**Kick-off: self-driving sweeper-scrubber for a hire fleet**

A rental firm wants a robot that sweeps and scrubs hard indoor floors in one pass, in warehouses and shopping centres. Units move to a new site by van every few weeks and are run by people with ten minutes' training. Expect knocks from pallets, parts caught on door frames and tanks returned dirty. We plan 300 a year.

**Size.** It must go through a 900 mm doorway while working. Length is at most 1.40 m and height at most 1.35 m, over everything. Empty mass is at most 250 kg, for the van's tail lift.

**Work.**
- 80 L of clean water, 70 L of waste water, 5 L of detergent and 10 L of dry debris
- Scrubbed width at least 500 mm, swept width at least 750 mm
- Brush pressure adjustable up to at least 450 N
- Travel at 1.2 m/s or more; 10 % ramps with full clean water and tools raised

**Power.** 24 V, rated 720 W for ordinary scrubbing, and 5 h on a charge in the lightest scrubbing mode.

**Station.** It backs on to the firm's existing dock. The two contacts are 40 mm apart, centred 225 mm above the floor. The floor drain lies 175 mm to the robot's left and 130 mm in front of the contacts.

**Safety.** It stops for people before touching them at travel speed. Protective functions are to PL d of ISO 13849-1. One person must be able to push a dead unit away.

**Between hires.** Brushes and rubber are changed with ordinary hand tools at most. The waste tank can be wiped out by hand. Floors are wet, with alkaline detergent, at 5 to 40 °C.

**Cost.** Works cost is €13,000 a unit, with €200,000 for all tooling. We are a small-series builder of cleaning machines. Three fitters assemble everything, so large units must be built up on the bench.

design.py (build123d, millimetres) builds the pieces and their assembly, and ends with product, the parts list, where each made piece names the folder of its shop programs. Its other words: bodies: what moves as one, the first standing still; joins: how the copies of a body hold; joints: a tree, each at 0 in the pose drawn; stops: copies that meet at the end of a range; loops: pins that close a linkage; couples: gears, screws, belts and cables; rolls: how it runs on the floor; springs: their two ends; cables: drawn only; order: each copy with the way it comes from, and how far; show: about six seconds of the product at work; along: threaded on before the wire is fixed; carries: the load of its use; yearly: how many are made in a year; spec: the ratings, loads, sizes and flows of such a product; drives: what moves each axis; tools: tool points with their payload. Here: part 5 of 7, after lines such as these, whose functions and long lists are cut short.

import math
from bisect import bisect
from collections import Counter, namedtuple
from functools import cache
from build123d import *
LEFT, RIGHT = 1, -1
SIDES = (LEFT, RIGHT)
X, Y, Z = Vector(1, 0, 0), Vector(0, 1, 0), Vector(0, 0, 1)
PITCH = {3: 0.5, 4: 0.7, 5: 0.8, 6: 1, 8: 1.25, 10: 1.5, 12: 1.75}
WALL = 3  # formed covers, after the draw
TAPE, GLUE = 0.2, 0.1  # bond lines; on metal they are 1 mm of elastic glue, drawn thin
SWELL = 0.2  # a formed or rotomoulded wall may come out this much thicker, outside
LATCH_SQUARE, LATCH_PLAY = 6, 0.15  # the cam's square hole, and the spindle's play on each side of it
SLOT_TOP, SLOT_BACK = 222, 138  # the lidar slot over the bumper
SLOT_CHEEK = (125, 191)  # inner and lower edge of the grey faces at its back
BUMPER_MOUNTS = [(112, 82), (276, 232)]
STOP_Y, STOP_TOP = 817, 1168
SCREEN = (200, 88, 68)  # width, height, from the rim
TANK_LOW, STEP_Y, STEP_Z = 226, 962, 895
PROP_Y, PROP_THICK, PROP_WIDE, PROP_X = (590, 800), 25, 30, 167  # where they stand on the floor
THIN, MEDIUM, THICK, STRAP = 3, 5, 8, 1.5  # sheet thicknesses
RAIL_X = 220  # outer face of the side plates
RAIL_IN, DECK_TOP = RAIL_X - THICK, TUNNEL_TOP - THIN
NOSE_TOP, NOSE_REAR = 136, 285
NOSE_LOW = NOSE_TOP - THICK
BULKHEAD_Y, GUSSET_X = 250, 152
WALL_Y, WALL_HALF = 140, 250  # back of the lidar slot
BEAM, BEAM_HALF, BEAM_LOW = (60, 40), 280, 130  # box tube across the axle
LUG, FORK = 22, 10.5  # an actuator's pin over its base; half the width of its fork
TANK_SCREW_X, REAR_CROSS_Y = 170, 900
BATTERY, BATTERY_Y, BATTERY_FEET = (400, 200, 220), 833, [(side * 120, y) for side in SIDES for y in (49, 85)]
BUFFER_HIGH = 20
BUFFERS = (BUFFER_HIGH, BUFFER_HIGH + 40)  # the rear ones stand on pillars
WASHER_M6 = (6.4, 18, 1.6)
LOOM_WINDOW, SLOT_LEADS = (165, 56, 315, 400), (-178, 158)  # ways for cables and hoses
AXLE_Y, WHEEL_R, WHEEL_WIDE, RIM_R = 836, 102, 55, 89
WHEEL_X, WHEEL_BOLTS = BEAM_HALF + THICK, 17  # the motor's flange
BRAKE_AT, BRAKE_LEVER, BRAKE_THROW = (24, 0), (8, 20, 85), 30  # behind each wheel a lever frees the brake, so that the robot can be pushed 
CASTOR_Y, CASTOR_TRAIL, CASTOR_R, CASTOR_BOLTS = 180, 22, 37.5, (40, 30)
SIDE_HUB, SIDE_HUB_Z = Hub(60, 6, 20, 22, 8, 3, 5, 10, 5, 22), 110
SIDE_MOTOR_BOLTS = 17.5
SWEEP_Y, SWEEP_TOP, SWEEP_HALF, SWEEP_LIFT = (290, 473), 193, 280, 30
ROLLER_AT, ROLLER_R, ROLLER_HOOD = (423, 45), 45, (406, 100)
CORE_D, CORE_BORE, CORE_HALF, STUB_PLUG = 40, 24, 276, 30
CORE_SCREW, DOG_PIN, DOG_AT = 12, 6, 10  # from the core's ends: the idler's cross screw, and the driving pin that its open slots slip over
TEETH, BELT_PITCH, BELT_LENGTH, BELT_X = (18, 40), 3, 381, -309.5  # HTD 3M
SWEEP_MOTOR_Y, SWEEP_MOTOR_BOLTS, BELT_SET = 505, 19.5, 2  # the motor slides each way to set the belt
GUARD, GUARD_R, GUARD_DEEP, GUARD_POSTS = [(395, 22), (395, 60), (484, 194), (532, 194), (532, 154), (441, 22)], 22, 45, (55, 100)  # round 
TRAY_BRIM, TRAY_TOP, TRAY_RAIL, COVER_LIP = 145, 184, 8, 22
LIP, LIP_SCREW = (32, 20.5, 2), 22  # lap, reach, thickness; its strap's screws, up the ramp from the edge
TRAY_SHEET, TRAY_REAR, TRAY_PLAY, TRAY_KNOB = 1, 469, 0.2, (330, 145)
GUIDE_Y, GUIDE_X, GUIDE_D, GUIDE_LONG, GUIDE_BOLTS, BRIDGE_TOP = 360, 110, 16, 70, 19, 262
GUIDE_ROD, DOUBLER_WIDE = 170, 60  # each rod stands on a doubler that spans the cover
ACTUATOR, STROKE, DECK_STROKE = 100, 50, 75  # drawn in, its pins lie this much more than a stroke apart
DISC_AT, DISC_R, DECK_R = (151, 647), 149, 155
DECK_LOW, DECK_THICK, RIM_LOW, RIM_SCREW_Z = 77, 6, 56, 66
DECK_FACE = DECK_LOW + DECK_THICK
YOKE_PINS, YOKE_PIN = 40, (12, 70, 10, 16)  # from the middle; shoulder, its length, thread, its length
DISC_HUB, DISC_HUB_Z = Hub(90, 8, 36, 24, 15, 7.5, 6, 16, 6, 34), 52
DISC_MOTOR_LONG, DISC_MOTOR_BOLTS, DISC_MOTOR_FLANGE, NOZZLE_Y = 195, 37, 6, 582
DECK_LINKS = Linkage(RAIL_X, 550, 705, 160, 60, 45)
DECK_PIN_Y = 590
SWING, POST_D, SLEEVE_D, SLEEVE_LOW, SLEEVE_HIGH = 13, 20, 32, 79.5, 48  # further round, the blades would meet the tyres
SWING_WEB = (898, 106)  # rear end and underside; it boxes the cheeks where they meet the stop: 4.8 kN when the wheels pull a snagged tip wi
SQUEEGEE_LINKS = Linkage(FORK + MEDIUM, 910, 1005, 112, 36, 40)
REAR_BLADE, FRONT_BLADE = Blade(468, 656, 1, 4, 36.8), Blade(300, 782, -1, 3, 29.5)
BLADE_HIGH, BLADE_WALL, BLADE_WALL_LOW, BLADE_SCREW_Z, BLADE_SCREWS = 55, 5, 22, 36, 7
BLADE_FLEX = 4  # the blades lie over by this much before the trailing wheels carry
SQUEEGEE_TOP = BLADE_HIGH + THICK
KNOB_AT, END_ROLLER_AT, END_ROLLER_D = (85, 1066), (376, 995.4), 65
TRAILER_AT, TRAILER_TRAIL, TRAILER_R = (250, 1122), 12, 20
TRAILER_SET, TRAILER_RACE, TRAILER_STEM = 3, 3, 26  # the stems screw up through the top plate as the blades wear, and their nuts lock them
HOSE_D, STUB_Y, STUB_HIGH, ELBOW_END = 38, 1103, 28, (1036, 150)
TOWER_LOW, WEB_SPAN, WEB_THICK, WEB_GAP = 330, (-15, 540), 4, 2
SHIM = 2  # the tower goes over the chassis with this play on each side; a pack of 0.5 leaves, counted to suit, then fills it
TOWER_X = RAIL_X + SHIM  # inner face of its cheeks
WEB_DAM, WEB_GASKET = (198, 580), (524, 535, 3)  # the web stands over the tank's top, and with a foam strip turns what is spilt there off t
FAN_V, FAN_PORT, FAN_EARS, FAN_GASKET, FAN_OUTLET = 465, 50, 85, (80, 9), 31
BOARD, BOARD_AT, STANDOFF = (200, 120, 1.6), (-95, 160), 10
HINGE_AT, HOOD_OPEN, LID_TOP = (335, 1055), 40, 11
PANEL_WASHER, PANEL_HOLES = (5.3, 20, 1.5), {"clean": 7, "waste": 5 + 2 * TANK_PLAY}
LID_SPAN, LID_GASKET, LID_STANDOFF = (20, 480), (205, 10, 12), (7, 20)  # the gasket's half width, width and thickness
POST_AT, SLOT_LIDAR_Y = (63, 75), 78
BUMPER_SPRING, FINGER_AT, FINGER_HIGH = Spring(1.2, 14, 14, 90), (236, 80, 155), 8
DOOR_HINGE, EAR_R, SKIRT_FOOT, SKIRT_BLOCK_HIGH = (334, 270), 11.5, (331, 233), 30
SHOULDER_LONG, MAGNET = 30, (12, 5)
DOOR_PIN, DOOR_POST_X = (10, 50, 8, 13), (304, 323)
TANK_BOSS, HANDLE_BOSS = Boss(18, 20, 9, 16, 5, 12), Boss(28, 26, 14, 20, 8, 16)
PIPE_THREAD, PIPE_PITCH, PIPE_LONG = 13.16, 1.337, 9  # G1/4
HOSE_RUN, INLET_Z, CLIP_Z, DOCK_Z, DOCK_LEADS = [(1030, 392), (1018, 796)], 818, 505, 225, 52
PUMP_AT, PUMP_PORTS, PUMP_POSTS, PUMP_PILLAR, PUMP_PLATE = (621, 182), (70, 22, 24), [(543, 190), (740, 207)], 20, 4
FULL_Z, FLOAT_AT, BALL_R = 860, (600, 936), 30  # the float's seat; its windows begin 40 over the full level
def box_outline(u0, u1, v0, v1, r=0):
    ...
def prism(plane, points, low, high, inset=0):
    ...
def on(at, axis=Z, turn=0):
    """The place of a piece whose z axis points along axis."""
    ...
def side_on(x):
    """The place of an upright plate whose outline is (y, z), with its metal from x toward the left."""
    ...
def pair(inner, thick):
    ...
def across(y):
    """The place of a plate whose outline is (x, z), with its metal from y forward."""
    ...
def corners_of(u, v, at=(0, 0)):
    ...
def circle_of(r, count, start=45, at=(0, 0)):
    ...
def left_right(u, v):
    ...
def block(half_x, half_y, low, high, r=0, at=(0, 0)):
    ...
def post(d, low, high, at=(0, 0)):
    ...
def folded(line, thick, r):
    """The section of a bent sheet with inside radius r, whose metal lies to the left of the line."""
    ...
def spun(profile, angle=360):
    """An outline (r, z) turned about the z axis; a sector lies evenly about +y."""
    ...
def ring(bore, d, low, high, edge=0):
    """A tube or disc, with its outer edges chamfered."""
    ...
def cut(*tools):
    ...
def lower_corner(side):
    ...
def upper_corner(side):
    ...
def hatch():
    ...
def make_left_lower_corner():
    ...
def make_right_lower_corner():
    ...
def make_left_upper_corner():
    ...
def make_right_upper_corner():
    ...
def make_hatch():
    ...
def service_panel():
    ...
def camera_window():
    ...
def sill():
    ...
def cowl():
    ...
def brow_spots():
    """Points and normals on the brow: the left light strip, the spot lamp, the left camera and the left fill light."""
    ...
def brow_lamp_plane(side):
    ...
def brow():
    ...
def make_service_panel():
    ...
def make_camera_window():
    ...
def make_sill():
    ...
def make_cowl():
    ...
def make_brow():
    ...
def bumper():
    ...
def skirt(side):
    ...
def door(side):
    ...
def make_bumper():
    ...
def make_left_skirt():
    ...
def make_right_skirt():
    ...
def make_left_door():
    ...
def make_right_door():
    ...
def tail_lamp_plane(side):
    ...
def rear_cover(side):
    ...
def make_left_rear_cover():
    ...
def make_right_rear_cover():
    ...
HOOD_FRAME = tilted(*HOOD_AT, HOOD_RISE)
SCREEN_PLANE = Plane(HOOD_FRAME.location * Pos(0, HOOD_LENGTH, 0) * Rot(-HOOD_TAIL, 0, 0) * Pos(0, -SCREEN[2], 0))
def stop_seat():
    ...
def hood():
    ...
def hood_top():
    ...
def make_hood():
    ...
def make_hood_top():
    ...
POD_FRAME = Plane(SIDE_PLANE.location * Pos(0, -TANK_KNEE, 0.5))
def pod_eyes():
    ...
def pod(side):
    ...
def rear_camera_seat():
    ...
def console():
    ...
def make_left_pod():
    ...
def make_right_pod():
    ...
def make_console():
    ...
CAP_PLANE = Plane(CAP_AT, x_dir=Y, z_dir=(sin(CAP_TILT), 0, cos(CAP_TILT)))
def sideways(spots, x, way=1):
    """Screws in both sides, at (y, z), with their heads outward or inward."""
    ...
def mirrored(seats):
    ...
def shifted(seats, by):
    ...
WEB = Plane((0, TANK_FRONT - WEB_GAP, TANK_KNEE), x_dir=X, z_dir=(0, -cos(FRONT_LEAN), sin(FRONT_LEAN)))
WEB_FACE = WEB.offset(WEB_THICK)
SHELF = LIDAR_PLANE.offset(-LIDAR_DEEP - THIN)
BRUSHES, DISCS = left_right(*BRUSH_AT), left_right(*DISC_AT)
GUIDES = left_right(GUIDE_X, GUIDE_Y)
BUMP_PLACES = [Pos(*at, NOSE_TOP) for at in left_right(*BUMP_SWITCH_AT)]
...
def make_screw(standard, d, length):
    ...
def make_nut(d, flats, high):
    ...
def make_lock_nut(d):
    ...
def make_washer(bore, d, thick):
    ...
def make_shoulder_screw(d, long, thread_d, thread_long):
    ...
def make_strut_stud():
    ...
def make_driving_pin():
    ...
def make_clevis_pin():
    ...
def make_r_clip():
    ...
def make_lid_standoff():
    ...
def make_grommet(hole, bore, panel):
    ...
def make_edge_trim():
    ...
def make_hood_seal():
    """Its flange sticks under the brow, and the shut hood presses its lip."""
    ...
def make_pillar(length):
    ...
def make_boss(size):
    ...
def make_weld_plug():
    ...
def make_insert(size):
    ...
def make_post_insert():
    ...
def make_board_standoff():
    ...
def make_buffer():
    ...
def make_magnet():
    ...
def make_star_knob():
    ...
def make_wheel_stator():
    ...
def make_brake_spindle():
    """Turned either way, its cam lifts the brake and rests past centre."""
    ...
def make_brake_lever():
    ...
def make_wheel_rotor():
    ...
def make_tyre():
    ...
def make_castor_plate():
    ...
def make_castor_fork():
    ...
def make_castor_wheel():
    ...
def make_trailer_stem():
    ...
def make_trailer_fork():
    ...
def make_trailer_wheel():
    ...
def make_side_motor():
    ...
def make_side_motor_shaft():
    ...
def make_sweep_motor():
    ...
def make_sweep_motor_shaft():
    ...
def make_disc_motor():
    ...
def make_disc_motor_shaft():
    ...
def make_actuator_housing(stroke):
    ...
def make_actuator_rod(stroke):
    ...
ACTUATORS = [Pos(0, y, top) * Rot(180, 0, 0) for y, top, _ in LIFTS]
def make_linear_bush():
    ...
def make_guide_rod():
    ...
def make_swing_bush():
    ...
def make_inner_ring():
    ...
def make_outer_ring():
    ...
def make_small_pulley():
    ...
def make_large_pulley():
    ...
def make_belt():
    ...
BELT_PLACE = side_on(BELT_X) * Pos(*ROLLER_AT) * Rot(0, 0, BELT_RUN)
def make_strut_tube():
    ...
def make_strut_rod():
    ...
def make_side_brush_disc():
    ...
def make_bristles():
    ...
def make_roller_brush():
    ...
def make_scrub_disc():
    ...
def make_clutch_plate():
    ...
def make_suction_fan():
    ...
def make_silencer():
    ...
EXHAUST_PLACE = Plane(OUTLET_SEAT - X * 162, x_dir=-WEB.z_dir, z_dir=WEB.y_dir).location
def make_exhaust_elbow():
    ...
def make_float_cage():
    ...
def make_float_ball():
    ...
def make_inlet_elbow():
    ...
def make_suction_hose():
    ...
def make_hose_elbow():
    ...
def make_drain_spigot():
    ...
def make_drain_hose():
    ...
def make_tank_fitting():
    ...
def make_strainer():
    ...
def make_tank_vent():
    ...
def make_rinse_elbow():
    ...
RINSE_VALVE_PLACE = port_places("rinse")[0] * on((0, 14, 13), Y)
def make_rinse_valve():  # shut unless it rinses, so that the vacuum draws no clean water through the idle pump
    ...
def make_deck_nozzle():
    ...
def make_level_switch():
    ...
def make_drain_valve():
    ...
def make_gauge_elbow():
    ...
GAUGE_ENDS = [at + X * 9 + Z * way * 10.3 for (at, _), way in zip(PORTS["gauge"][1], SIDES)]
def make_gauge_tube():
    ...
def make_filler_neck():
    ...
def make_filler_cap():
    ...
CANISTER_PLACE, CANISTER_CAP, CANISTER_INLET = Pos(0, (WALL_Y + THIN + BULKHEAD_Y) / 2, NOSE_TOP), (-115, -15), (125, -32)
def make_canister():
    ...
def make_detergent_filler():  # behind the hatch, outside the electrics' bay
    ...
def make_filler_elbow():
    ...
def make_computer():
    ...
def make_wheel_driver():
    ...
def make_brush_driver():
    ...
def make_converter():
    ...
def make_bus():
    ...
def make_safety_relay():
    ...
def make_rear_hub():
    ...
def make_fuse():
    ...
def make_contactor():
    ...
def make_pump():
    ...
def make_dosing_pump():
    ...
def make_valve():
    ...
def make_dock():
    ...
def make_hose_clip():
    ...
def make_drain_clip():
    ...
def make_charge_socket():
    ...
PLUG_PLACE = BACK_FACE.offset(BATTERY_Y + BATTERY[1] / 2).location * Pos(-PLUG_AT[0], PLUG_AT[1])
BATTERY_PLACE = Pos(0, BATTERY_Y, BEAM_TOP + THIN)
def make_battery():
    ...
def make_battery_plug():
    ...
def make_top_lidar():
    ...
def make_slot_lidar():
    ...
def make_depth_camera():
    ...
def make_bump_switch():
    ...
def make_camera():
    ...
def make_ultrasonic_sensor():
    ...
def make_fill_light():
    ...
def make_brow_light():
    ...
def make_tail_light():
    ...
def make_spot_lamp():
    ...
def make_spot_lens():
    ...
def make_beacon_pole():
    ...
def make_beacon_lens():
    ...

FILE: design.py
def make_stop_button():
    top = STOP_TOP - stop_seat()[0].Z
    with BuildPart() as button:
        add(spun([(0, -38), (9, -38), (9, -18), (11, -18), (11, 0), (15, 0), (15, 10), (13, 10), (17, top - 12), (18, top, 3), (0, top)]))
        cut([post(10, top - 16, top, at) for at in circle_of(21, 8)])
    return button.part


def make_stop_collar():
    with BuildPart() as collar:
        add(ring(30, 37, 0.1, 5, 0.6))
    return collar.part


def make_key_switch():
    with BuildPart() as switch:
        add([post(16, -12, 0), ring(0, 22, 0, 8, 1.5), prism(Plane.YZ, [(-3, 8), (3, 8), (11, 18, 4), (11, 32, 7), (-11, 32, 7), (-11, 18, 4)], -2, 2)])
    return switch.part


def make_screen():
    half, high = SCREEN[0] / 2 - GLUE / 2, SCREEN[1] / 2 - GLUE / 2
    with BuildPart() as screen:
        add([block(half, high, -14, 0.05, 6), block(half + 3, high + 3, 0.05, 1.6, 8)])
        cut(block(half - 8, high - 6, 1.3, 2, 1))
    return screen.part


def make_latch_body():
    with BuildPart() as body:
        add([post(16, -12, 0), block(12, 12, 0, 3, 4)])
        cut(post(8.1, -12, 3), spun(box_outline(3, 6.1, -6.05, -1.95), 120))
    return body.part


def make_latch_spindle():
    flat = LATCH_SQUARE / 2 - LATCH_PLAY
    with BuildPart() as spindle:
        add([post(8, -12.1, 3.1), block(flat, flat, -15, -12), spun(box_outline(3, 6, -6, -2), 30).rotate(Axis.Z, -45), block(3, 10, 3.1, 7, 2)])
        cut(post(4, -15, -7))
    return spindle.part


def make_latch_cam():
    with BuildPart() as cam:
        add(prism(Plane.XZ, folded([(-8, -15.1), (16, -15.1), (28, -WALL - SWELL - 3.1), (42, -WALL - SWELL - 3.1)], 3, 2), -8, 8))
        cut(block(LATCH_SQUARE / 2, LATCH_SQUARE / 2, -16, -11))
    return cam.part


# ======== Assembly: the left copy of a pair comes first
def each(seats):
    return [on(*seat) for seat in seats]


def turned_over(low, thick):
    """The places of a level piece on the left and, turned over, on the right."""
    return [Pos(0, 0, low), Pos(0, 0, low + thick) * Rot(0, 180, 0)]


def at_level(spots, z):
    return [Pos(x, y, z) for x, y in spots]


WHEELS = each(sideways([(AXLE_Y, WHEEL_R)], WHEEL_X))
ROLLER_ENDS = each(sideways([ROLLER_AT], SWEEP_SIDE))
SWEEP_MOTOR_PLACE = on((-SWEEP_HALF, *SWEEP_MOTOR_AT), X, -90)
SWEEP_CASE_PLACE = side_on(-SWEEP_HALF) * Pos(*SWEEP_MOTOR_AT) * Rot(0, 0, BELT_RUN)
ROLLER_PIN = (12, SHOULDER_LONG, 10, 16)
HINGES = at_level(left_right(*DOOR_HINGE), DOOR_Z)
PIN_PLACES = [at for job, seats in PINS.items() for at in each(seated(job, seats))]
DOOR_TAILS = [at * Rot(0, 0, -90) * across(THICK / 2) for at in HINGES]
TRAY_KNOB_PLACE = on(*shifted([PILLARS[-1][2:]], PILLARS[-1][1])[0])  # the shut door keeps the tray in by it
MAGNETS = [
    STALK_PLACE,
    *(DECK_UP * Pos(*centre, DISC_HUB_Z) * Pos(*at) for centre in DISCS for at in DISC_MAGNETS),
    *(plane.location * at * Pos(0, 0, deep) for deep in (0, MAGNET[1]) for plane, _ in bows()[1:3] for at in CATCHES),
]
BUFFER_PLACES = [Pos(x, y, SLIDE_TOP + high - BUFFER_HIGH) for mount, high in zip(BUMPER_MOUNTS, BUFFERS) for x, y in left_right(*mount)]
FAN_PLACE = WEB_FACE.location * Pos(0, FAN_V)
SPOT_PLACE = on(*brow_spots()[1])
POD_EYES = [(at, POD_FRAME.z_dir) for at in pod_eyes()]
TRAILER_AXLES = [(x, y + TRAILER_TRAIL, TRAILER_R + BLADE_FLEX + SQUEEGEE_LINKS.lift) for x, y in left_right(*TRAILER_AT)]
CASTOR_AXLE = (0, CASTOR_Y + CASTOR_TRAIL, CASTOR_R)

if __name__ == "__main__":
    side_plate, gusset, cross_member, lug, motor_plate = make_side_plate(), make_gusset(), make_cross_member(), make_lug(), make_motor_plate()
    tower_cheek, front_bow, slot_post, post_guard, pivot_bush = make_tower_cheek(), make_front_bow(), make_slot_post(), make_post_guard(), make_pivot_bush()
    side_hub, disc_hub, bearing_housing, skirt_block = make_side_hub(), make_disc_hub(), make_bearing_housing(), make_skirt_block()
    rod_doubler, sweep_lug, sweep_spring = make_rod_doubler(), make_sweep_lug(), make_sweep_spring()
    bumper_slide, spring_finger, bumper_spring, washer_m6 = make_bumper_slide(), make_spring_finger(), make_bumper_spring(), make_washer(*WASHER_M6)
    door_post, door_knuckle, tower_shim, brake_spindle, brake_lever = make_door_post(), make_door_knuckle(), make_tower_shim(), make_brake_spindle(), make_brake_lever()
    pump_plate, weld_plug, clevis_pin, r_clip = make_pump_plate(), make_weld_plug(), make_clevis_pin(), make_r_clip()
    panel_post, post_insert, panel_washer = make_panel_post(), make_post_insert(), make_washer(*PANEL_WASHER)
    front_baffle, rear_baffle, handle_sleeve, slot_cheek = make_front_baffle(), make_rear_baffle(), make_handle_sleeve(), make_slot_cheek()
    door_sleeve, door_arm, door_tail, front_pad, rear_pad = make_door_sleeve(), make_door_arm(), make_door_tail(), make_front_handle_pad(), make_rear_handle_pad()
    deck_rim, splash_skirt, skirt_strap, deck_post, deck_spring, deck_link = make_deck_rim(), make_splash_skirt(), make_skirt_strap(), make_deck_post(), make_deck_spring(), make_deck_link()
    swing_cheek, squeegee_link, carrier_cheek, end_roller = make_swing_cheek(), make_squeegee_link(), make_carrier_cheek(), make_end_roller()
    wheel_stator, wheel_rotor, tyre, trailer_stem, trailer_fork, trailer_wheel = make_wheel_stator(), make_wheel_rotor(), make_tyre(), make_trailer_stem(), make_trailer_fork(), make_trailer_wheel()
    side_motor, side_shaft, side_brush, bristles = make_side_motor(), make_side_motor_shaft(), make_side_brush_disc(), make_bristles()
    disc_motor, disc_shaft, scrub_disc, clutch_plate, nozzle = make_disc_motor(), make_disc_motor_shaft(), make_scrub_disc(), make_clutch_plate(), make_deck_nozzle()
    actuator, ram, linear_bush, guide_rod, swing_bush = make_actuator_housing(STROKE), make_actuator_rod(STROKE), make_linear_bush(), make_guide_rod(), make_swing_bush()
    inner_ring, outer_ring, pump, brush_driver, contactor, bump_switch = make_inner_ring(), make_outer_ring(), make_pump(), make_brush_driver(), make_contactor(), make_bump_switch()
    fitting, strainer, level_switch, gauge_elbow, buffer = make_tank_fitting(), make_strainer(), make_level_switch(), make_gauge_elbow(), make_buffer()
    boss, insert, handle_boss, handle_insert = (make(size) for size in (TANK_BOSS, HANDLE_BOSS) for make in (make_boss, make_insert))
    camera, ultrasonic, fill_light, brow_light, tail_light = make_camera(), make_ultrasonic_sensor(), make_fill_light(), make_brow_light(), make_tail_light()
    latch_body, latch_spindle, latch_cam, knob, standoff = make_latch_body(), make_latch_spindle(), make_latch_cam(), make_star_knob(), make_board_standoff()
    weld_nut, stem_nut, panel_nut, washer, magnet = make_nut(5, 9, 4), make_nut(8, 13, 6.8), make_nut(16, 19, 4), make_washer(8.4, 24, 2), make_magnet()
    door_pin, roller_pin, yoke_pin = (make_shoulder_screw(*size) for size in (DOOR_PIN, ROLLER_PIN, YOKE_PIN))
    lid_standoff, edge_trim, grommet = make_lid_standoff(), make_edge_trim(), make_grommet(*GROMMETS[0][:3])
    nut = {4: make_lock_nut(4), 5: make_nut(5, 8, 4.7), 6: make_lock_nut(6), 10: make_nut(10, 16, 8.4)}
    pillar = {length: make_pillar(length) for _, length, _, _ in PILLARS}

    assembly = Compound(children=[
        Pos(0, 0, NOSE_LOW) * make_nose_plate(),  # Nose plate-1
        *[at * side_plate for at in pair(RAIL_IN, THICK)],  # Side plate
        across(BULKHEAD_Y + MEDIUM) * make_bulkhead(),  # Bulkhead-1
        *[at * gusset for at in pair(GUSSET_X, THIN)],  # Gusset
        across(WALL_Y + THIN) * make_slot_wall(),  # Slot wall-1
        *[Pos(0, y, DECK_TOP) * cross_member for y in (GUIDE_Y, DECK_PIN_Y, REAR_CROSS_Y)],  # Cross member
        Pos(0, 0, BRIDGE_TOP - THICK) * make_guide_bridge(),  # Guide bridge-1
        *[at * lug for at in lug_places()],  # Lug
        Pos(0, AXLE_Y, BEAM_LOW + BEAM[1] / 2) * make_axle_beam(),  # Axle beam-1
        *[at * motor_plate for at in pair(BEAM_HALF, THICK)],  # Motor plate
        Location() * make_battery_tray(),  # Battery tray-1
        Pos(0, AXLE_Y, POST_LOW) * make_swing_post(),  # Swing post-1
        across(STOP_Y_FACE) * make_swing_stop(),  # Swing stop-1
        *[at * wheel_stator for at in WHEELS],  # Wheel stator
        *[at * wheel_rotor for at in WHEELS],  # Wheel rotor
        *[at * tyre for at in WHEELS],  # Tyre
        *[at * Pos(*BRAKE_AT) * brake_spindle for at in WHEELS],  # Brake spindle
        *[at * Pos(*BRAKE_AT) * brake_lever for at in WHEELS],  # Brake lever
        Pos(0, CASTOR_Y, NOSE_LOW) * make_castor_plate(),  # Castor plate-1
        Pos(0, CASTOR_Y, NOSE_LOW) * make_castor_fork(),  # Castor fork-1
        on(CASTOR_AXLE, X) * make_castor_wheel(),  # Castor wheel-1
        *[at * side_motor for at in at_level(BRUSHES, NOSE_TOP)],  # Side brush motor
        *[at * side_shaft for at in at_level(BRUSHES, NOSE_TOP)],  # Side brush shaft
        *[at * side_hub for at in at_level(BRUSHES, SIDE_HUB_Z)],  # Side brush hub
        *[at * side_brush for at in at_level(BRUSHES, 0)],  # Side brush disc
        *[at * bristles for at in at_level(BRUSHES, 0)],  # Bristles
        Location() * make_sweep_cover(),  # Sweep cover-1
        *[at * rod_doubler for at in at_level(GUIDES, SWEEP_TOP)],  # Rod doubler
        *[at * Pos(GUIDE_Y, SWEEP_TOP) * sweep_lug for at in pair(FORK, MEDIUM)],  # Sweep lug
        Pos(0, SWEEP_Y[0] + THIN + TRAY_RAIL / 2, RAIL_TOP - TRAY_RAIL / 2) * make_tray_rail(),  # Tray rail-1
        Pos(0, 0, ROLLER_HOOD[1]) * make_roller_hood(),  # Roller hood-1
        side_on(SWEEP_HALF - MEDIUM) * make_idler_lug(),  # Idler lug-1
        side_on(SWEEP_HALF) * make_idler_end(),  # Idler end-1
        side_on(-SWEEP_SIDE) * make_drive_end(),  # Drive end-1
        across(SWEEP_Y[1] + THIN) * make_sweep_flap(),  # Sweep flap-1
        across(SWEEP_Y[1] + THIN + STRAP) * make_flap_strap(),  # Flap strap-1
        on((0, *ROLLER_AT), X) * make_roller_brush(),  # Roller brush-1
        on((CORE_HALF, *ROLLER_AT), X) * make_idler_stub(),  # Idler stub-1
        on((-CORE_HALF, *ROLLER_AT), -X) * make_drive_stub(),  # Drive stub-1
        Pos(DOG_AT - CORE_HALF, ROLLER_AT[0], ROLLER_AT[1] - CORE_D / 2) * make_driving_pin(),  # Driving pin-1
        *[at * bearing_housing for at in ROLLER_ENDS],  # Bearing housing
        *[at * inner_ring for at in ROLLER_ENDS],  # Bearing inner ring
        *[at * outer_ring for at in ROLLER_ENDS],  # Bearing outer ring
        SWEEP_CASE_PLACE * make_sweep_motor(),  # Roller motor-1
        SWEEP_MOTOR_PLACE * make_sweep_motor_shaft(),  # Roller motor shaft-1
        on((BELT_X, *SWEEP_MOTOR_AT), X) * make_small_pulley(),  # Small pulley-1
        on((BELT_X, *ROLLER_AT), -X) * make_large_pulley(),  # Large pulley-1
        BELT_PLACE * make_belt(),  # Belt-1
        side_on(-SWEEP_SIDE - GUARD_DEEP) * make_guard_band(),  # Guard band-1
        side_on(-SWEEP_SIDE - GUARD_DEEP - STRAP) * make_guard_plate(),  # Guard plate-1
        Pos(0, 0, GUARD[0][1] - THIN) * make_guard_skid(),  # Guard skid-1
        *[at * guide_rod for at in at_level(GUIDES, SWEEP_TOP + THICK)],  # Guide rod
        *[at * sweep_spring for at in at_level(GUIDES, BUSH_TOP)],  # Sweep spring
        *[at * linear_bush for at in at_level(GUIDES, BRIDGE_TOP)],  # Linear bush
        Location() * make_tray_ramp(),  # Tray ramp-1
        Location() * make_tray_wall(),  # Tray wall-1
        Location() * make_tray_ridge(),  # Tray ridge-1
        LIP_PLANE.location * make_tray_lip(),  # Tray lip-1
        LIP_PLANE.offset(LIP[2]).location * make_lip_strap(),  # Lip strap-1
        LIP_PLANE.offset(-TRAY_SHEET - MEDIUM).location * make_lip_bar(),  # Lip bar-1
        Location() * make_tray_shelf(),  # Tray shelf-1
        side_on(TRAY_X[0] - TRAY_SHEET) * make_tray_end(),  # Tray end-1
        side_on(TRAY_X[1]) * make_tray_front(),  # Tray front-1
        *[at * actuator for at in ACTUATORS[::2]],  # Actuator

        *[at * Pos(0, 0, out) * ram for at, out in zip(ACTUATORS[::2], (SWEEP_LIFT, 0))],  # Actuator rod
        ACTUATORS[1] * make_actuator_housing(DECK_STROKE),  # Deck actuator-1
        ACTUATORS[1] * make_actuator_rod(DECK_STROKE),  # Deck actuator rod-1
        DECK_UP * Pos(0, 0, DECK_LOW) * make_deck_plate(),  # Deck plate-1
        *[DECK_UP * at * deck_rim for at in deck_halves()],  # Deck rim
        *[DECK_UP * at * splash_skirt for at in deck_halves()],  # Splash skirt
        *[DECK_UP * at * skirt_strap for at in deck_halves()],  # Skirt strap
        *[DECK_UP * at * deck_post for at in pair(RAIL_X - MEDIUM, MEDIUM)],  # Deck post
        DECK_UP * Pos(0, 0, YOKE_TOP - THICK) * make_deck_yoke(),  # Deck yoke-1
        *[DECK_UP * at * deck_spring for at in at_level(YOKE_SPOTS, DECK_FACE)],  # Deck spring
        *[DECK_UP * at * yoke_pin for at in at_level(YOKE_SPOTS, DECK_FACE)],  # Yoke pin
        *[at * deck_link for at in link_places(DECK_LINKS)],  # Deck link
        *[DECK_UP * at * disc_motor for at in at_level(DISCS, DECK_FACE)],  # Disc motor
        *[DECK_UP * at * disc_shaft for at in at_level(DISCS, DECK_FACE)],  # Disc shaft
        *[DECK_UP * at * disc_hub for at in at_level(DISCS, DISC_HUB_Z)],  # Disc hub
        *[DECK_UP * at * scrub_disc for at in at_level(DISCS, 0)],  # Scrub disc
        *[DECK_UP * at * clutch_plate for at in at_level(DISCS, 0)],  # Clutch plate
        *[DECK_UP * at * nozzle for at in at_level(left_right(DISC_AT[0], NOZZLE_Y), DECK_FACE)],  # Deck nozzle
        Pos(0, AXLE_Y, SLEEVE_LOW) * make_swing_sleeve(),  # Swing sleeve-1
        *[on((0, AXLE_Y, z), way) * swing_bush for z, way in ((SLEEVE_LOW + SLEEVE_HIGH, Z), (SLEEVE_LOW, -Z))],  # Swing bush
        *[at * swing_cheek for at in pair(FORK, MEDIUM)],  # Swing cheek
        Pos(0, 0, SWING_WEB[1]) * make_swing_web(),  # Swing web-1
        *[at * squeegee_link for at in link_places(SQUEEGEE_LINKS)],  # Squeegee link
        SQUEEGEE_UP * Pos(0, 0, SQUEEGEE_TOP) * make_carrier_plate(),  # Carrier plate-1
        *[SQUEEGEE_UP * at * carrier_cheek for at in pair(FORK, MEDIUM)],  # Carrier cheek
        SQUEEGEE_UP * Pos(0, 0, BLADE_HIGH) * make_squeegee_top(),  # Squeegee top-1
        SQUEEGEE_UP * Pos(0, REAR_BLADE.centre) * make_rear_wall(),  # Squeegee rear wall-1
        SQUEEGEE_UP * Pos(0, FRONT_BLADE.centre) * make_front_wall(),  # Squeegee front wall-1
        SQUEEGEE_UP * Pos(0, REAR_BLADE.centre) * make_rear_blade(),  # Rear blade-1
        SQUEEGEE_UP * Pos(0, FRONT_BLADE.centre) * make_front_blade(),  # Front blade-1
        SQUEEGEE_UP * Pos(0, REAR_BLADE.centre) * make_rear_strap(),  # Rear strap-1
        SQUEEGEE_UP * Pos(0, FRONT_BLADE.centre) * make_front_strap(),  # Front strap-1
        SQUEEGEE_UP * Pos(0, STUB_Y, SQUEEGEE_TOP) * make_hose_stub(),  # Hose stub-1
        SQUEEGEE_UP * make_hose_elbow(),  # Hose elbow-1
        *[SQUEEGEE_UP * at * end_roller for at in at_level(left_right(*END_ROLLER_AT), SQUEEGEE_TOP + 0.2)],  # End roller
        *[SQUEEGEE_UP * at * trailer_stem for at in at_level(left_right(*TRAILER_AT), BLADE_HIGH)],  # Trailing stem
        *[SQUEEGEE_UP * at * trailer_fork for at in at_level(left_right(*TRAILER_AT), BLADE_HIGH)],  # Trailing fork
        *[on(at, X) * trailer_wheel for at in TRAILER_AXLES],  # Trailing wheel
        *[SQUEEGEE_UP * at * knob for at in at_level(left_right(*KNOB_AT), SQUEEGEE_TOP + MEDIUM)],  # Star knob
        BATTERY_PLACE * make_battery(),  # Battery-1
        PLUG_PLACE * make_battery_plug(),  # Battery plug-1
        CANISTER_PLACE * make_canister(),  # Detergent canister-1
        unit_places("filler")[0] * make_detergent_filler(),  # Detergent filler-1
        unit_places("filler")[0] * make_filler_elbow(),  # Filler elbow-1
        *[at * pump for at in unit_places("solution pump") + unit_places("rinse pump")],  # Water pump
        *[at * pump_plate for at in pair(PUMP_X - PUMP_PLATE, PUMP_PLATE)],  # Pump plate
        unit_places("dosing pump")[0] * make_dosing_pump(),  # Dosing pump-1
        unit_places("valve")[0] * make_valve(),  # Water valve-1
        Pos(0, 0, DECK_TOP) * make_tank_floor(),  # Tank floor-1
        Location() * make_clean_tank(),  # Clean tank-1
        Location() * make_spout(),  # Spout-1
        CAP_PLANE.location * make_filler_neck(),  # Filler neck-1
        CAP_PLANE.location * make_filler_cap(),  # Filler cap-1
        *[on(*seat, turn) * gauge_elbow for seat, turn in zip(PORTS["gauge"][1], (0, 180))],  # Gauge elbow
        on(GAUGE_ENDS[0], GAUGE_ENDS[1] - GAUGE_ENDS[0]) * make_gauge_tube(),  # Gauge tube-1
        FLAP_PLANE.location * make_flap(),  # Flap-1
        Location() * make_waste_tank(),  # Waste tank-1
        *[at * front_baffle for at in baffle_places(PROP_Y[0])],  # Front baffle
        *[at * rear_baffle for at in baffle_places(PROP_Y[1])],  # Rear baffle
        *[at * weld_plug for at in each(PLUG_SEATS)],  # Weld plug
        *[at * fitting for at in port_places("outlet")],  # Tank fitting
        *[at * Pos(0, 0, 5) * strainer for at in port_places("outlet")],  # Strainer
        port_places("vent")[0] * make_tank_vent(),  # Tank vent-1
        port_places("rinse")[0] * make_rinse_elbow(),  # Rinse elbow-1
        RINSE_VALVE_PLACE * make_rinse_valve(),  # Rinse valve-1
        *[at * level_switch for at in port_places("low switch") + port_places("high switch")],  # Level switch
        port_places("drain")[0] * make_drain_valve(),  # Drain valve-1
        port_places("hand drain")[0] * make_drain_spigot(),  # Drain spigot-1
        Location() * make_drain_hose(),  # Drain hose-1
        Pos(0, *FLOAT_AT) * make_float_cage(),  # Float cage-1
        Pos(0, *FLOAT_AT) * make_float_ball(),  # Float ball-1
        Pos(0, STEP_Y, INLET_Z) * make_inlet_elbow(),  # Inlet elbow-1
        Location() * make_suction_hose(),  # Suction hose-1
        *[on(at, axis) * boss for _, at, axis in INSERTS],  # Tank boss
        *[on(at, axis) * insert for _, at, axis in INSERTS],  # Tank insert
        *[at * handle_boss for at in each(HANDLE_INSERTS)],  # Handle boss
        *[at * handle_insert for at in each(HANDLE_INSERTS)],  # Handle insert
        WEB.location * make_tower_web(),  # Tower web-1
        WEB.offset(-(WEB_GASKET[2] + WEB_GAP) / 2).location * make_web_gasket(),  # Web gasket-1
        *[at * tower_cheek for at in pair(TOWER_X, THIN)],  # Tower cheek
        *[at * tower_shim for at in pair(RAIL_X, SHIM)],  # Tower shim
        SHELF.location * make_lidar_shelf(),  # Lidar shelf-1
        SHELF.offset(THIN).location * make_top_lidar(),  # Top lidar-1
        FAN_PLACE * make_suction_fan(),  # Suction fan-1
        FAN_PLACE * on((-80, 0, FAN_OUTLET), -X) * make_silencer(),  # Silencer-1
        EXHAUST_PLACE * make_exhaust_elbow(),  # Exhaust elbow-1
        FAN_PLACE * Pos(0, 0, -FAN_GASKET[1]) * make_fan_gasket(),  # Fan gasket-1
        unit_places("computer")[0] * make_computer(),  # Computer-1
        unit_places("wheel driver")[0] * make_wheel_driver(),  # Wheel driver-1
        *[at * brush_driver for at in unit_places("brush driver")],  # Brush driver
        *[at * contactor for at in unit_places("contactor")],  # Contactor
        unit_places("relay")[0] * make_safety_relay(),  # Safety relay-1
        unit_places("fuse")[0] * make_fuse(),  # Main fuse-1
        unit_places("converter")[0] * make_converter(),  # Converter-1
        unit_places("bus")[0] * make_bus(),  # Distribution block-1
        HUB_PLANE.location * make_rear_hub(),  # Rear hub-1
        unit_places("socket")[0] * make_charge_socket(),  # Charge socket-1
        WEB.location * Pos(*BOARD_AT, STANDOFF) * make_control_board(),  # Control board-1
        *[WEB.location * Pos(*at) * standoff for at in BOARD_SCREWS],  # Board standoff
        Pos(0, SLOT_LIDAR_Y, NOSE_TOP) * make_slot_lidar(),  # Slot lidar-1
        *[at * slot_post for at in at_level(left_right(*POST_AT), NOSE_TOP)],  # Slot post
        *[at * post_guard for at in at_level(left_right(*POST_AT), NOSE_TOP)],  # Post guard
        *[across(WALL_Y - GLUE / 2) * Pos(side * (SLOT_CHEEK[0] + WALL_HALF) / 2, 0) * slot_cheek for side in SIDES],  # Slot cheek
        *[at * bump_switch for at in BUMP_PLACES],  # Bump switch
        *[at * bumper_slide for at in turned_over(SLIDE_LOW, MEDIUM)],  # Bumper slide
        *[at * spring_finger for at in pair(FINGER_AT[0] - MEDIUM / 2, MEDIUM)],  # Spring finger
        *[at * bumper_spring for at in each(SPRING_SEATS)],  # Bumper spring
        *[at * washer_m6 for seats in BUSH_WASHERS.values() for at in each(seats)],  # Washer M6
        *[at * buffer for at in (*BUFFER_PLACES, TRAY_KNOB_PLACE)],  # Rubber buffer
        bumper().frame.location * make_bumper(),  # Bumper-1
        Pos(0, 0, SLOT_TOP) * make_slot_roof(),  # Slot roof-1
        cowl().frame.location * make_cowl(),  # Cowl-1
        sill().frame.location * make_sill(),  # Sill-1
        service_panel().frame.location * make_service_panel(),  # Service panel-1
        camera_window().frame.location * make_camera_window(),  # Camera window-1
        *[plane.location * panel_post for plane in panel_post_places()],  # Panel post
        *[plane.location * Rot(180, 0, 0) * post_insert for plane in panel_post_places()],  # Post insert
        *[plane.location * front_bow for plane, _ in bows()[:3]],  # Front bow
        CAMERA_WALL.location * make_camera_wall(),  # Camera wall-1
        CAMERA_WALL.location * make_camera_bracket(),  # Camera bracket-1
        CAMERA_PLANE.location * make_depth_camera(),  # Depth camera-1
        brow().frame.location * make_brow(),  # Brow-1
        Location() * make_hood_seal(),  # Hood seal-1
        bows()[3][0].location * make_chin_bow(),  # Chin bow-1
        bows()[4][0].location * make_crown_bow(),  # Crown bow-1
        *[brow_lamp_plane(side).location * brow_light for side in SIDES],  # Brow light
        *[at * camera for at in each([*mirrored([brow_spots()[2]]), *mirrored(POD_EYES[:1]), rear_camera_seat()])],  # Camera
        *[at * ultrasonic for at in each(mirrored(POD_EYES[1:]) + REAR_SENSORS)],  # Ultrasonic sensor
        *[at * fill_light for at in each(mirrored([brow_spots()[3]]))],  # Fill light
        SPOT_PLACE * make_spot_lamp(),  # Spot lamp-1
        SPOT_PLACE * make_spot_lens(),  # Spot lens-1
        SPOT_PLACE * Pos(0, 0, -WALL - 5.1) * make_nut(10, 16, 5),  # Lamp nut-1
        lower_corner(LEFT).frame.location * make_left_lower_corner(),  # Left lower corner-1
        lower_corner(RIGHT).frame.location * make_right_lower_corner(),  # Right lower corner-1
        upper_corner(LEFT).frame.location * make_left_upper_corner(),  # Left upper corner-1
        upper_corner(RIGHT).frame.location * make_right_upper_corner(),  # Right upper corner-1
        hatch().frame.location * make_hatch(),  # Hatch-1
        STALK_PLACE * make_hatch_stalk(),  # Hatch stalk-1
        *[at * magnet for at in MAGNETS],  # Magnet
        skirt(LEFT).frame.location * make_left_skirt(),  # Left skirt-1
        skirt(RIGHT).frame.location * make_right_skirt(),  # Right skirt-1
        *[at * skirt_block for at in turned_over(NOSE_TOP, SKIRT_BLOCK_HIGH)],  # Skirt block
        door(LEFT).frame.location * make_left_door(),  # Left door-1
        door(RIGHT).frame.location * make_right_door(),  # Right door-1
        *[at * door_sleeve for at in HINGES],  # Door sleeve
        *[at * door_arm for at in pair(DOOR_ARM_X, THICK)],  # Door arm
        *[at * door_tail for at in DOOR_TAILS],  # Door tail
        *[across(DOOR_HINGE[1] + 1.5 * THICK) * Pos(side * sum(DOOR_POST_X) / 2, 0) * door_post for side in SIDES],  # Door post
        *[at * door_knuckle for at in turned_over(KNUCKLE_LOW, THICK)],  # Door knuckle
        *[at * latch_body for at in each(LATCHES)],  # Latch
        *[at * latch_spindle for at in each(LATCHES)],  # Latch spindle
        *[at * latch_cam for at in each(LATCHES)],  # Latch cam
        rear_cover(LEFT).frame.location * make_left_rear_cover(),  # Left rear cover-1
        rear_cover(RIGHT).frame.location * make_right_rear_cover(),  # Right rear cover-1
        *[tail_lamp_plane(side).location * tail_light for side in SIDES],  # Tail light
        Location() * make_back_panel(),  # Back panel-1
        unit_places("dock")[0] * make_dock(),  # Dock contacts-1
        unit_places("clip")[0] * make_hose_clip(),  # Hose clip-1
        unit_places("drain clip")[0] * make_drain_clip(),  # Drain clip-1
        console().frame.location * make_console(),  # Console-1
        on(*KEY_SEAT) * make_key_switch(),  # Key switch-1
        pod(LEFT).frame.location * make_left_pod(),  # Left pod-1
        pod(RIGHT).frame.location * make_right_pod(),  # Right pod-1
        Location() * make_handle(),  # Handle-1
        *[at * handle_sleeve for at in each(mirrored(HANDLE_SEATS))],  # Handle sleeve
        *[pad_place(0, side).location * front_pad for side in SIDES],  # Front handle pad
        *[pad_place(1, side).location * rear_pad for side in SIDES],  # Rear handle pad
        Pos(BEACON_FOOT) * make_beacon_pole(),  # Beacon pole-1
        Pos(BEACON_FOOT) * make_beacon_lens(),  # Beacon lens-1
        HOOD_FRAME.location * make_lid(),  # Lid-1
        HOOD_FRAME.offset(LID_TOP - MEDIUM - LID_GASKET[2]).location * make_lid_gasket(),  # Lid gasket-1
        *[on(at, axis) * Pos(0, 0, -LID_STANDOFF[1]) * lid_standoff for job, _, at, axis in PILLARS if job == "hood"],  # Lid standoff
        on(*shifted(BUSHES["strut head"], -MEDIUM)[0]) * make_strut_stud(),  # Strut stud-1
        hood().frame.location * make_hood(),  # Hood-1
        hood_top().frame.location * make_hood_top(),  # Hood top-1
        GRIP_PLANE.location * make_hood_grip(),  # Hood grip-1
        SCREEN_PLANE.location * make_screen(),  # Touch screen-1
        on(*STOP_SEAT) * make_stop_button(),  # Stop button-1
        on(*STOP_SEAT) * make_stop_collar(),  # Stop button collar-1
        on(*stop_seat()) * Pos(0, 0, -WALL - 6.05) * make_nut(22, 27, 6),  # Stop button nut-1
        STRUT_PLANE.location * make_strut_tube(),  # Gas spring tube-1
        STRUT_PLANE.location * make_strut_rod(),  # Gas spring rod-1
        *[at * pivot_bush for job, seats in BUSHES.items() for at in each(seated(job, seats))],  # Pivot bush
        *[at * door_pin for at in at_level(left_right(*DOOR_HINGE), NOSE_TOP)],  # Door pin
        *[at * clevis_pin for at in PIN_PLACES],  # Clevis pin
        *[at * Pos(0, 0, -CLEVIS[2]) * Rot(0, 0, 180) * r_clip for at in PIN_PLACES],  # R-clip
        *[SQUEEGEE_UP * at * roller_pin for at in at_level(left_right(*END_ROLLER_AT), SQUEEGEE_TOP)],  # Roller pin
        *[on(*row[3]) * grommet for row in GROMMETS[:2]],  # Grommet 25
        on(*GROMMETS[2][3]) * make_grommet(*GROMMETS[2][:3]),  # Grommet 72-1
        *[across(BULKHEAD_Y + MEDIUM) * Pos(side * LOOM_WINDOW[0], 0) * edge_trim for side in SIDES],  # Edge trim
        *[at * washer for at in (*at_level(GUIDES, GUIDE_TOP), Pos(0, AXLE_Y, POST_LOW - 2))],  # Large washer
        *[at * panel_washer for seats in WASHER_SEATS.values() for at in each(seats)],  # Panel washer
        *[at * nut[4] for at in nut_places(4)],  # Lock nut M4
        *[at * nut[5] for at in nut_places(5)],  # Nut M5
        *[at * nut[6] for at in nut_places(6)],  # Lock nut M6
        *[at * nut[10] for at in nut_places(10)],  # Nut M10
        *[at * weld_nut for at in each(behind_plate(SCREWS["sweep flap"][1], STRAP + 2 * THIN))],  # Weld nut
        *[SQUEEGEE_UP * at * stem_nut for at in at_level(left_right(*TRAILER_AT), SQUEEGEE_TOP)],  # Stem nut
        *[at * Pos(0, 0, -WALL - SWELL - 4) * panel_nut for at in each([*LATCHES, KEY_SEAT])],  # Panel nut
        *[at * pillar[20] for at in pillar_places(20)],  # Pillar 20
        *[at * pillar[30] for at in pillar_places(30)],  # Pillar 30
        *[at * pillar[35] for at in pillar_places(35)],  # Pillar 35
        *[at * pillar[40] for at in pillar_places(40)],  # Pillar 40
        *[at * pillar[45] for at in pillar_places(45)],  # Pillar 45
        *[at * pillar[50] for at in pillar_places(50)],  # Pillar 50
        *[at * pillar[55] for at in pillar_places(55)],  # Pillar 55
        *[at * pillar[60] for at in pillar_places(60)],  # Pillar 60
        *[at * pillar[70] for at in pillar_places(70)],  # Pillar 70
        *[at * pillar[75] for at in pillar_places(75)],  # Pillar 75
        *[at * make_screw(SET, 4, 6) for at in screw_places(SET, 4, 6)],  # Set screw M4x6
        *[at * make_screw(SET, 4, 10) for at in screw_places(SET, 4, 10)],  # Set screw M4x10
        *[at * make_screw(SET, 5, 8) for at in screw_places(SET, 5, 8)],  # Set screw M5x8
        *[at * make_screw(SET, 6, 12) for at in screw_places(SET, 6, 12)],  # Set screw M6x12
        *[at * make_screw(CAP, 3, 6) for at in screw_places(CAP, 3, 6)],  # Cap screw M3x6
        *[at * make_screw(CAP, 4, 6) for at in screw_places(CAP, 4, 6)],  # Cap screw M4x6
        *[at * make_screw(CAP, 4, 8) for at in screw_places(CAP, 4, 8)],  # Cap screw M4x8
        *[at * make_screw(CAP, 4, 10) for at in screw_places(CAP, 4, 10)],  # Cap screw M4x10
        *[at * make_screw(CAP, 4, 12) for at in screw_places(CAP, 4, 12)],  # Cap screw M4x12
        *[at * make_screw(CAP, 4, 16) for at in screw_places(CAP, 4, 16)],  # Cap screw M4x16
        *[at * make_screw(CAP, 4, 20) for at in screw_places(CAP, 4, 20)],  # Cap screw M4x20
        *[at * make_screw(CAP, 5, 14) for at in screw_places(CAP, 5, 14)],  # Cap screw M5x14
        *[at * make_screw(CAP, 5, 16) for at in screw_places(CAP, 5, 16)],  # Cap screw M5x16
        *[at * make_screw(CAP, 6, 8) for at in screw_places(CAP, 6, 8)],  # Cap screw M6x8
        *[at * make_screw(CAP, 6, 12) for at in screw_places(CAP, 6, 12)],  # Cap screw M6x12
        *[at * make_screw(CAP, 8, 12) for at in screw_places(CAP, 8, 12)],  # Cap screw M8x12
        *[at * make_screw(CAP, 8, 16) for at in screw_places(CAP, 8, 16)],  # Cap screw M8x16
        *[at * make_screw(CAP, 8, 20) for at in screw_places(CAP, 8, 20)],  # Cap screw M8x20
        *[at * make_screw(CAP, 8, 25) for at in screw_places(CAP, 8, 25)],  # Cap screw M8x25
        *[at * make_screw(BUTTON, 5, 10) for at in screw_places(BUTTON, 5, 10)],  # Button screw M5x10
        *[at * make_screw(BUTTON, 5, 12) for at in screw_places(BUTTON, 5, 12)],  # Button screw M5x12
        *[at * make_screw(BUTTON, 5, 14) for at in screw_places(BUTTON, 5, 14)],  # Button screw M5x14
        *[at * make_screw(BUTTON, 6, 16) for at in screw_places(BUTTON, 6, 16)],  # Button screw M6x16
        *[at * make_screw(BUTTON, 6, 20) for at in screw_places(BUTTON, 6, 20)],  # Button screw M6x20
        *[at * make_screw(BUTTON, 8, 20) for at in screw_places(BUTTON, 8, 20)],  # Button screw M8x20
        *[at * make_screw(THUMB, 5, 10) for at in screw_places(THUMB, 5, 10)],  # Thumb screw M5x10
        *[at * make_screw(TAPPING, 4.2, 9.5) for at in screw_places(TAPPING, 4.2, 9.5)],  # Tapping screw 4.2x9.5
        *[at * make_screw(TAPPING, 4.2, 16) for at in screw_places(TAPPING, 4.2, 16)],  # Tapping screw 4.2x16
        *[at * make_screw(TAPPING, 4.2, 19) for at in screw_places(TAPPING, 4.2, 19)],  # Tapping screw 4.2x19
    ])


# ======== The product
STEEL, STAINLESS, ALUMINIUM, ALLOY = "mild steel S235", "stainless steel 304", "aluminium 5052-H32", "aluminium 6061-T6"
GREY, DARK, TANK, YELLOW, BLACK = "#6f7681 plastic", "#121418 plastic", "#2a2c30 plastic", "#f0dc10 plastic", "black plastic"
FRAME_PAINT = "#1c1d20 paint"

MADE = {
    ("ABS", GREY): ["Left lower corner", "Right lower corner", "Left upper corner", "Right upper corner", "Hatch", "Sill", "Bumper", "Left skirt", "Right skirt", "Left door", "Right door", "Left rear cover", "Right rear cover", "Hood", "Slot cheek"],
    ("ABS", DARK): ["Cowl", "Service panel", "Brow", "Hood top", "Left pod", "Right pod", "Console", "Slot roof", "Front bow", "Chin bow", "Crown bow", "Camera wall", "Flap", "Skirt block", "Hatch stalk", "Panel post", "Front handle pad", "Rear handle pad"],
    ("ABS", YELLOW): ["Hood grip"],
    ("PC", "clear"): ["Camera window"],
    ("HDPE", TANK): ["Clean tank", "Waste tank", "Spout", "Handle", "Front baffle", "Rear baffle"],
    (STEEL, FRAME_PAINT): [
        *("Nose plate", "Side plate", "Bulkhead", "Gusset", "Slot wall", "Cross member", "Guide bridge", "Lug", "Axle beam", "Motor plate", "Battery tray", "Swing stop", "Tank floor"),
        *("Tower web", "Tower cheek", "Lidar shelf", "Sweep cover", "Roller hood", "Idler lug", "Idler end", "Drive end", "Deck plate", "Deck rim", "Deck post", "Deck yoke", "Deck link"),
        *("Swing sleeve", "Swing cheek", "Squeegee link", "Carrier plate", "Carrier cheek", "Door sleeve", "Door arm", "Door tail", "Rod doubler", "Sweep lug", "Tray rail"),
        *("Door post", "Door knuckle", "Swing web", "Pump plate"),
    ],
    ("spring steel", "zinc steel"): ["Deck spring", "Sweep spring", "Bumper spring"],
    (STEEL, "blackened steel"): ["Bumper slide", "Spring finger"],
    (STAINLESS, FRAME_PAINT): ["Tray ramp", "Tray wall", "Tray ridge", "Tray shelf", "Tray end", "Tray front", "Lip bar", "Guard band", "Guard plate", "Guard skid", "Rear strap", "Front strap"],
    (STAINLESS, "stainless steel"): ["Flap strap", "Skirt strap", "Lip strap", "Idler stub", "Drive stub", "Swing post", "Tower shim"],
    (ALUMINIUM, FRAME_PAINT): ["Squeegee top", "Squeegee rear wall", "Squeegee front wall", "Back panel", "Camera bracket"],
    (ALUMINIUM, "aluminium"): ["Lid"],
    (ALLOY, FRAME_PAINT): ["Hose stub", "Slot post", "Handle sleeve"],
    (ALLOY, "aluminium"): ["Side brush hub", "Disc hub"],
    (ALLOY, "black anodised aluminium"): ["Bearing housing"],
    ("phosphor bronze", "bronze"): ["Pivot bush"],
    ("acetal (POM)", BLACK): ["End roller"],
    ("acetal (POM)", YELLOW): ["Post guard"],
    ("rubber NR", "#a81a1a rubber"): ["Rear blade", "Front blade"],
    ("rubber EPDM", "black rubber"): ["Sweep flap", "Splash skirt", "Tray lip"],
    ("foam", "black rubber"): ["Lid gasket", "Fan gasket", "Web gasket"],  # closed-cell EPDM
    ("FR4", "green"): ["Control board"],
}


def thread(d, start, end, male=False, pitch=None):
    return {"male": male, "d": d, "pitch": pitch or PITCH[d], "from": list(start), "to": list(end)}


def tapped(d, spots, depth):
    return [thread(d, (u, v, 0), (u, v, depth)) for u, v in spots]


def stud(d, start, end, pitch=None):
    return [thread(d, (0, 0, start), (0, 0, end), True, pitch)]


def pipe_thread(start, end, male=False):
    return [thread(PIPE_THREAD, start, end, male, PIPE_PITCH)]


def bought(name, material, finish, grams, threads=(), **more):
    return {"bought": name, "material": material, "finish": finish, "grams": grams, **({"threads": list(threads)} if threads else {}), **more}


HUB_MOTOR = "8 inch brushless hub motor with planetary gear, 24 V 250 W, 30 N m, encoder and spring brake with latching hand release and interlock switch"
CASTOR, TRAILER = "swivel castor, top plate 100 x 85, 75 x 30 polyurethane, 128 high, 200 kg", "swivel stem castor M8, 40 x 14 polyurethane"
SIDE_MOTOR = "planetary gear motor 45 mm, 24 V 40 W, 110 rpm, 2.7 N m, IP65"
ROLLER_MOTOR = "brushless motor 56 mm, 24 V 100 W, 1800 rpm, 0.53 N m, Hall sensors"
DISC_MOTOR = "brushless planetary gear motor 80 mm, 24 V 300 W, 11:1, 270 rpm, 10 N m, keyed shaft, IP65"
SEALED_BEARING = "deep groove ball bearing 6001-2RS, 12 x 28 x 8"
LIFT, DECK_LIFT = (f"electric linear actuator 24 V 2 A, 750 N, 15 mm/s, stroke {stroke}, Hall feedback, IP66" for stroke in (STROKE, DECK_STROKE))
SCRUB_DISC = "disc brush 12 inch, nylon on a polypropylene block, with steel clutch plate"
SIDE_BRUSH, GAS_SPRING = "side brush 400 mm, polypropylene disc with nylon bristles", f"gas spring with eyes 6/15, length {STRUT_WAY.length + STRUT_STROKE:.0f}, 250 N"
LATCH, GAUGE, FILLER, FLOAT = "quarter-turn latch, 16 mm", "sight gauge: clear tube with two weld-in elbows", "vented bayonet tank cap 92 mm with weld-in neck", "ball float shut-off on a 50 mm standpipe, ball 60 mm"
SPOT, BEACON, STOP = "blue LED warning spot lamp 24 V 6 W", "amber LED beacon on a pole, 24 V 3 W", "emergency stop button 22 mm, twist release, 2 NC"
SMALL_BOSS, LARGE_BOSS = (f"blind spin-weld boss {size.d} mm, polyethylene with a moulded-in brass insert M{size.thread}" for size in (TANK_BOSS, HANDLE_BOSS))
NUT_NAMES = {d: f"{'Lock nut' if d in LOCK_NUTS else 'Nut'} M{d}" for d, _ in NUTS.values()}
ZINC, CHROME, BRIGHT = "zinc steel", "chrome", "stainless steel"
BOUGHT = {
    "Wheel stator": bought(HUB_MOTOR, "steel", "blackened steel", 3600, tapped(8, corners_of(WHEEL_BOLTS, WHEEL_BOLTS), 15)),
    "Wheel rotor": bought(HUB_MOTOR, "aluminium", "#6c7076 paint", 2700),
    "Tyre": bought(HUB_MOTOR, "polyurethane", "#222326 plastic", 480),
    "Brake spindle": bought(HUB_MOTOR, "steel", "blackened steel", 16, [thread(4, (0, 0, -BRAKE_LEVER[1] - 3.9), (0, 0, 6 - BRAKE_LEVER[1]))]),
    "Brake lever": bought("hand release lever 85 mm with grip, for the hub motor's brake", "steel", "blackened steel", 45),
    "Castor plate": bought(CASTOR, ZINC, ZINC, 380),
    "Castor fork": bought(CASTOR, ZINC, "blackened steel", 330),
    "Castor wheel": bought(CASTOR, "polyurethane", BLACK, 170),
    "Trailing stem": bought(TRAILER, STAINLESS, "blackened steel", 18, stud(8, -TRAILER_SET, TRAILER_STEM)),
    "Trailing fork": bought(TRAILER, STAINLESS, "blackened steel", 40),
    "Trailing wheel": bought(TRAILER, "polyurethane", BLACK, 18),
    "Side brush motor": bought(SIDE_MOTOR, "steel", ZINC, 780, tapped(4, circle_of(SIDE_MOTOR_BOLTS, 4), 10)),
    "Side brush shaft": bought(SIDE_MOTOR, "steel", BRIGHT, 14),
    "Side brush disc": bought(SIDE_BRUSH, "PP", BLACK, 400),
    "Bristles": bought(SIDE_BRUSH, "PA6", "#17181a plastic", 220, flexible=True),
    "Roller brush": bought("cylinder brush 90 x 552, nylon on a polypropylene core with a slotted drive end", "PP", BLACK, 950),
    "Roller motor": bought(ROLLER_MOTOR, "steel", "black paint", 1150, tapped(4, circle_of(SWEEP_MOTOR_BOLTS, 4), 9)),
    "Roller motor shaft": bought(ROLLER_MOTOR, "steel", BRIGHT, 18),
    "Small pulley": bought("timing pulley HTD 3M, 18 teeth, bore 8", "aluminium", "aluminium", 11, [thread(4, (4, 0, 10.5), (9, 0, 10.5))]),
    "Large pulley": bought("timing pulley HTD 3M, 40 teeth, bore 10", "aluminium", "aluminium", 48, [thread(4, (5, 0, 10.5), (14, 0, 10.5))]),
    "Belt": bought("timing belt HTD 381-3M-9", "rubber CR", "black rubber", 10, flexible=True),
    "Bearing inner ring": bought(SEALED_BEARING, "bearing steel 100Cr6", BRIGHT, 7),
    "Bearing outer ring": bought(SEALED_BEARING, "bearing steel 100Cr6", BRIGHT, 15),
    "Guide rod": bought(f"hardened, ground and chromed shaft {GUIDE_D} x {GUIDE_ROD}, both ends tapped M8", "hardened shaft steel", CHROME, 255, [thread(8, (0, 0, 0), (0, 0, 18)), thread(8, (0, 0, GUIDE_ROD), (0, 0, GUIDE_ROD - 18))]),
    "Linear bush": bought("flanged linear ball bush LMF16L, sealed", "steel", BRIGHT, 200),
    "Actuator": bought(LIFT, "aluminium", "aluminium", 720),
    "Actuator rod": bought(LIFT, STAINLESS, CHROME, 220),
    "Deck actuator": bought(DECK_LIFT, "aluminium", "aluminium", 760),
    "Deck actuator rod": bought(DECK_LIFT, STAINLESS, CHROME, 250),
    "Disc motor": bought(DISC_MOTOR, "steel", "black paint", 4900),
    "Disc shaft": bought(DISC_MOTOR, "steel", BRIGHT, 65),
    "Scrub disc": bought(SCRUB_DISC, "PP", "#2b2d31 plastic", 1170),
    "Clutch plate": bought(SCRUB_DISC, ZINC, ZINC, 130),
    "Deck nozzle": bought("hose tail M6 for 6 mm hose", STAINLESS, BRIGHT, 7, stud(6, 0, -8)),
    "Swing bush": bought("flanged sintered bush 20 x 24 x 16", "sintered bronze", "bronze", 19),
    "Star knob": bought("star knob 42 mm, M8 x 12", "PA6", BLACK, 32, stud(8, 0, -12)),
    "Hose elbow": bought("offset hose cuff, 38 mm", "rubber EPDM", BLACK, 70),
    "Suction hose": bought("ribbed suction hose 38 mm with elbow cuff", "TPE", BLACK, 210),
    "Inlet elbow": bought("pipe elbow 44 x 3", "HDPE", BLACK, 60),
    "Battery": bought("lithium iron phosphate battery 25.6 V 120 Ah, with management board, thermistors, 125 A fuse, key-switched output and two fused charging ports", "steel", "#27476e paint", 28000, tapped(6, BATTERY_FEET, 12)),
    "Battery plug": bought("keyed battery plug 120 A with signal contacts", "PC", "red plastic", 150),
    "Detergent canister": bought("reservoir 5 L with filling spigot, dip tube and float vent", "HDPE", "white plastic", 395),
    "Detergent filler": bought("angled remote filler neck with screw cap, for 14 mm hose", "PP", "blue plastic", 30),
    "Filler elbow": bought("push-on hose elbow, 14 mm", "rubber EPDM", "black rubber", 8),
    "Strainer": bought("bowl strainer G1/4 with shut-off cock, for 10 mm hose", "PP", "white plastic", 45, pipe_thread((0, 0, 0), (0, 0, PIPE_LONG + 1))),  # behind each side door; with its bowl off it drains the clean tank
    "Rinse valve": bought("direct-acting solenoid valve G1/4, normally closed, 24 V 5 W", "PA6", BLACK, 90, pipe_thread((0, 0, 0), (0, 0, PIPE_LONG + 1))),
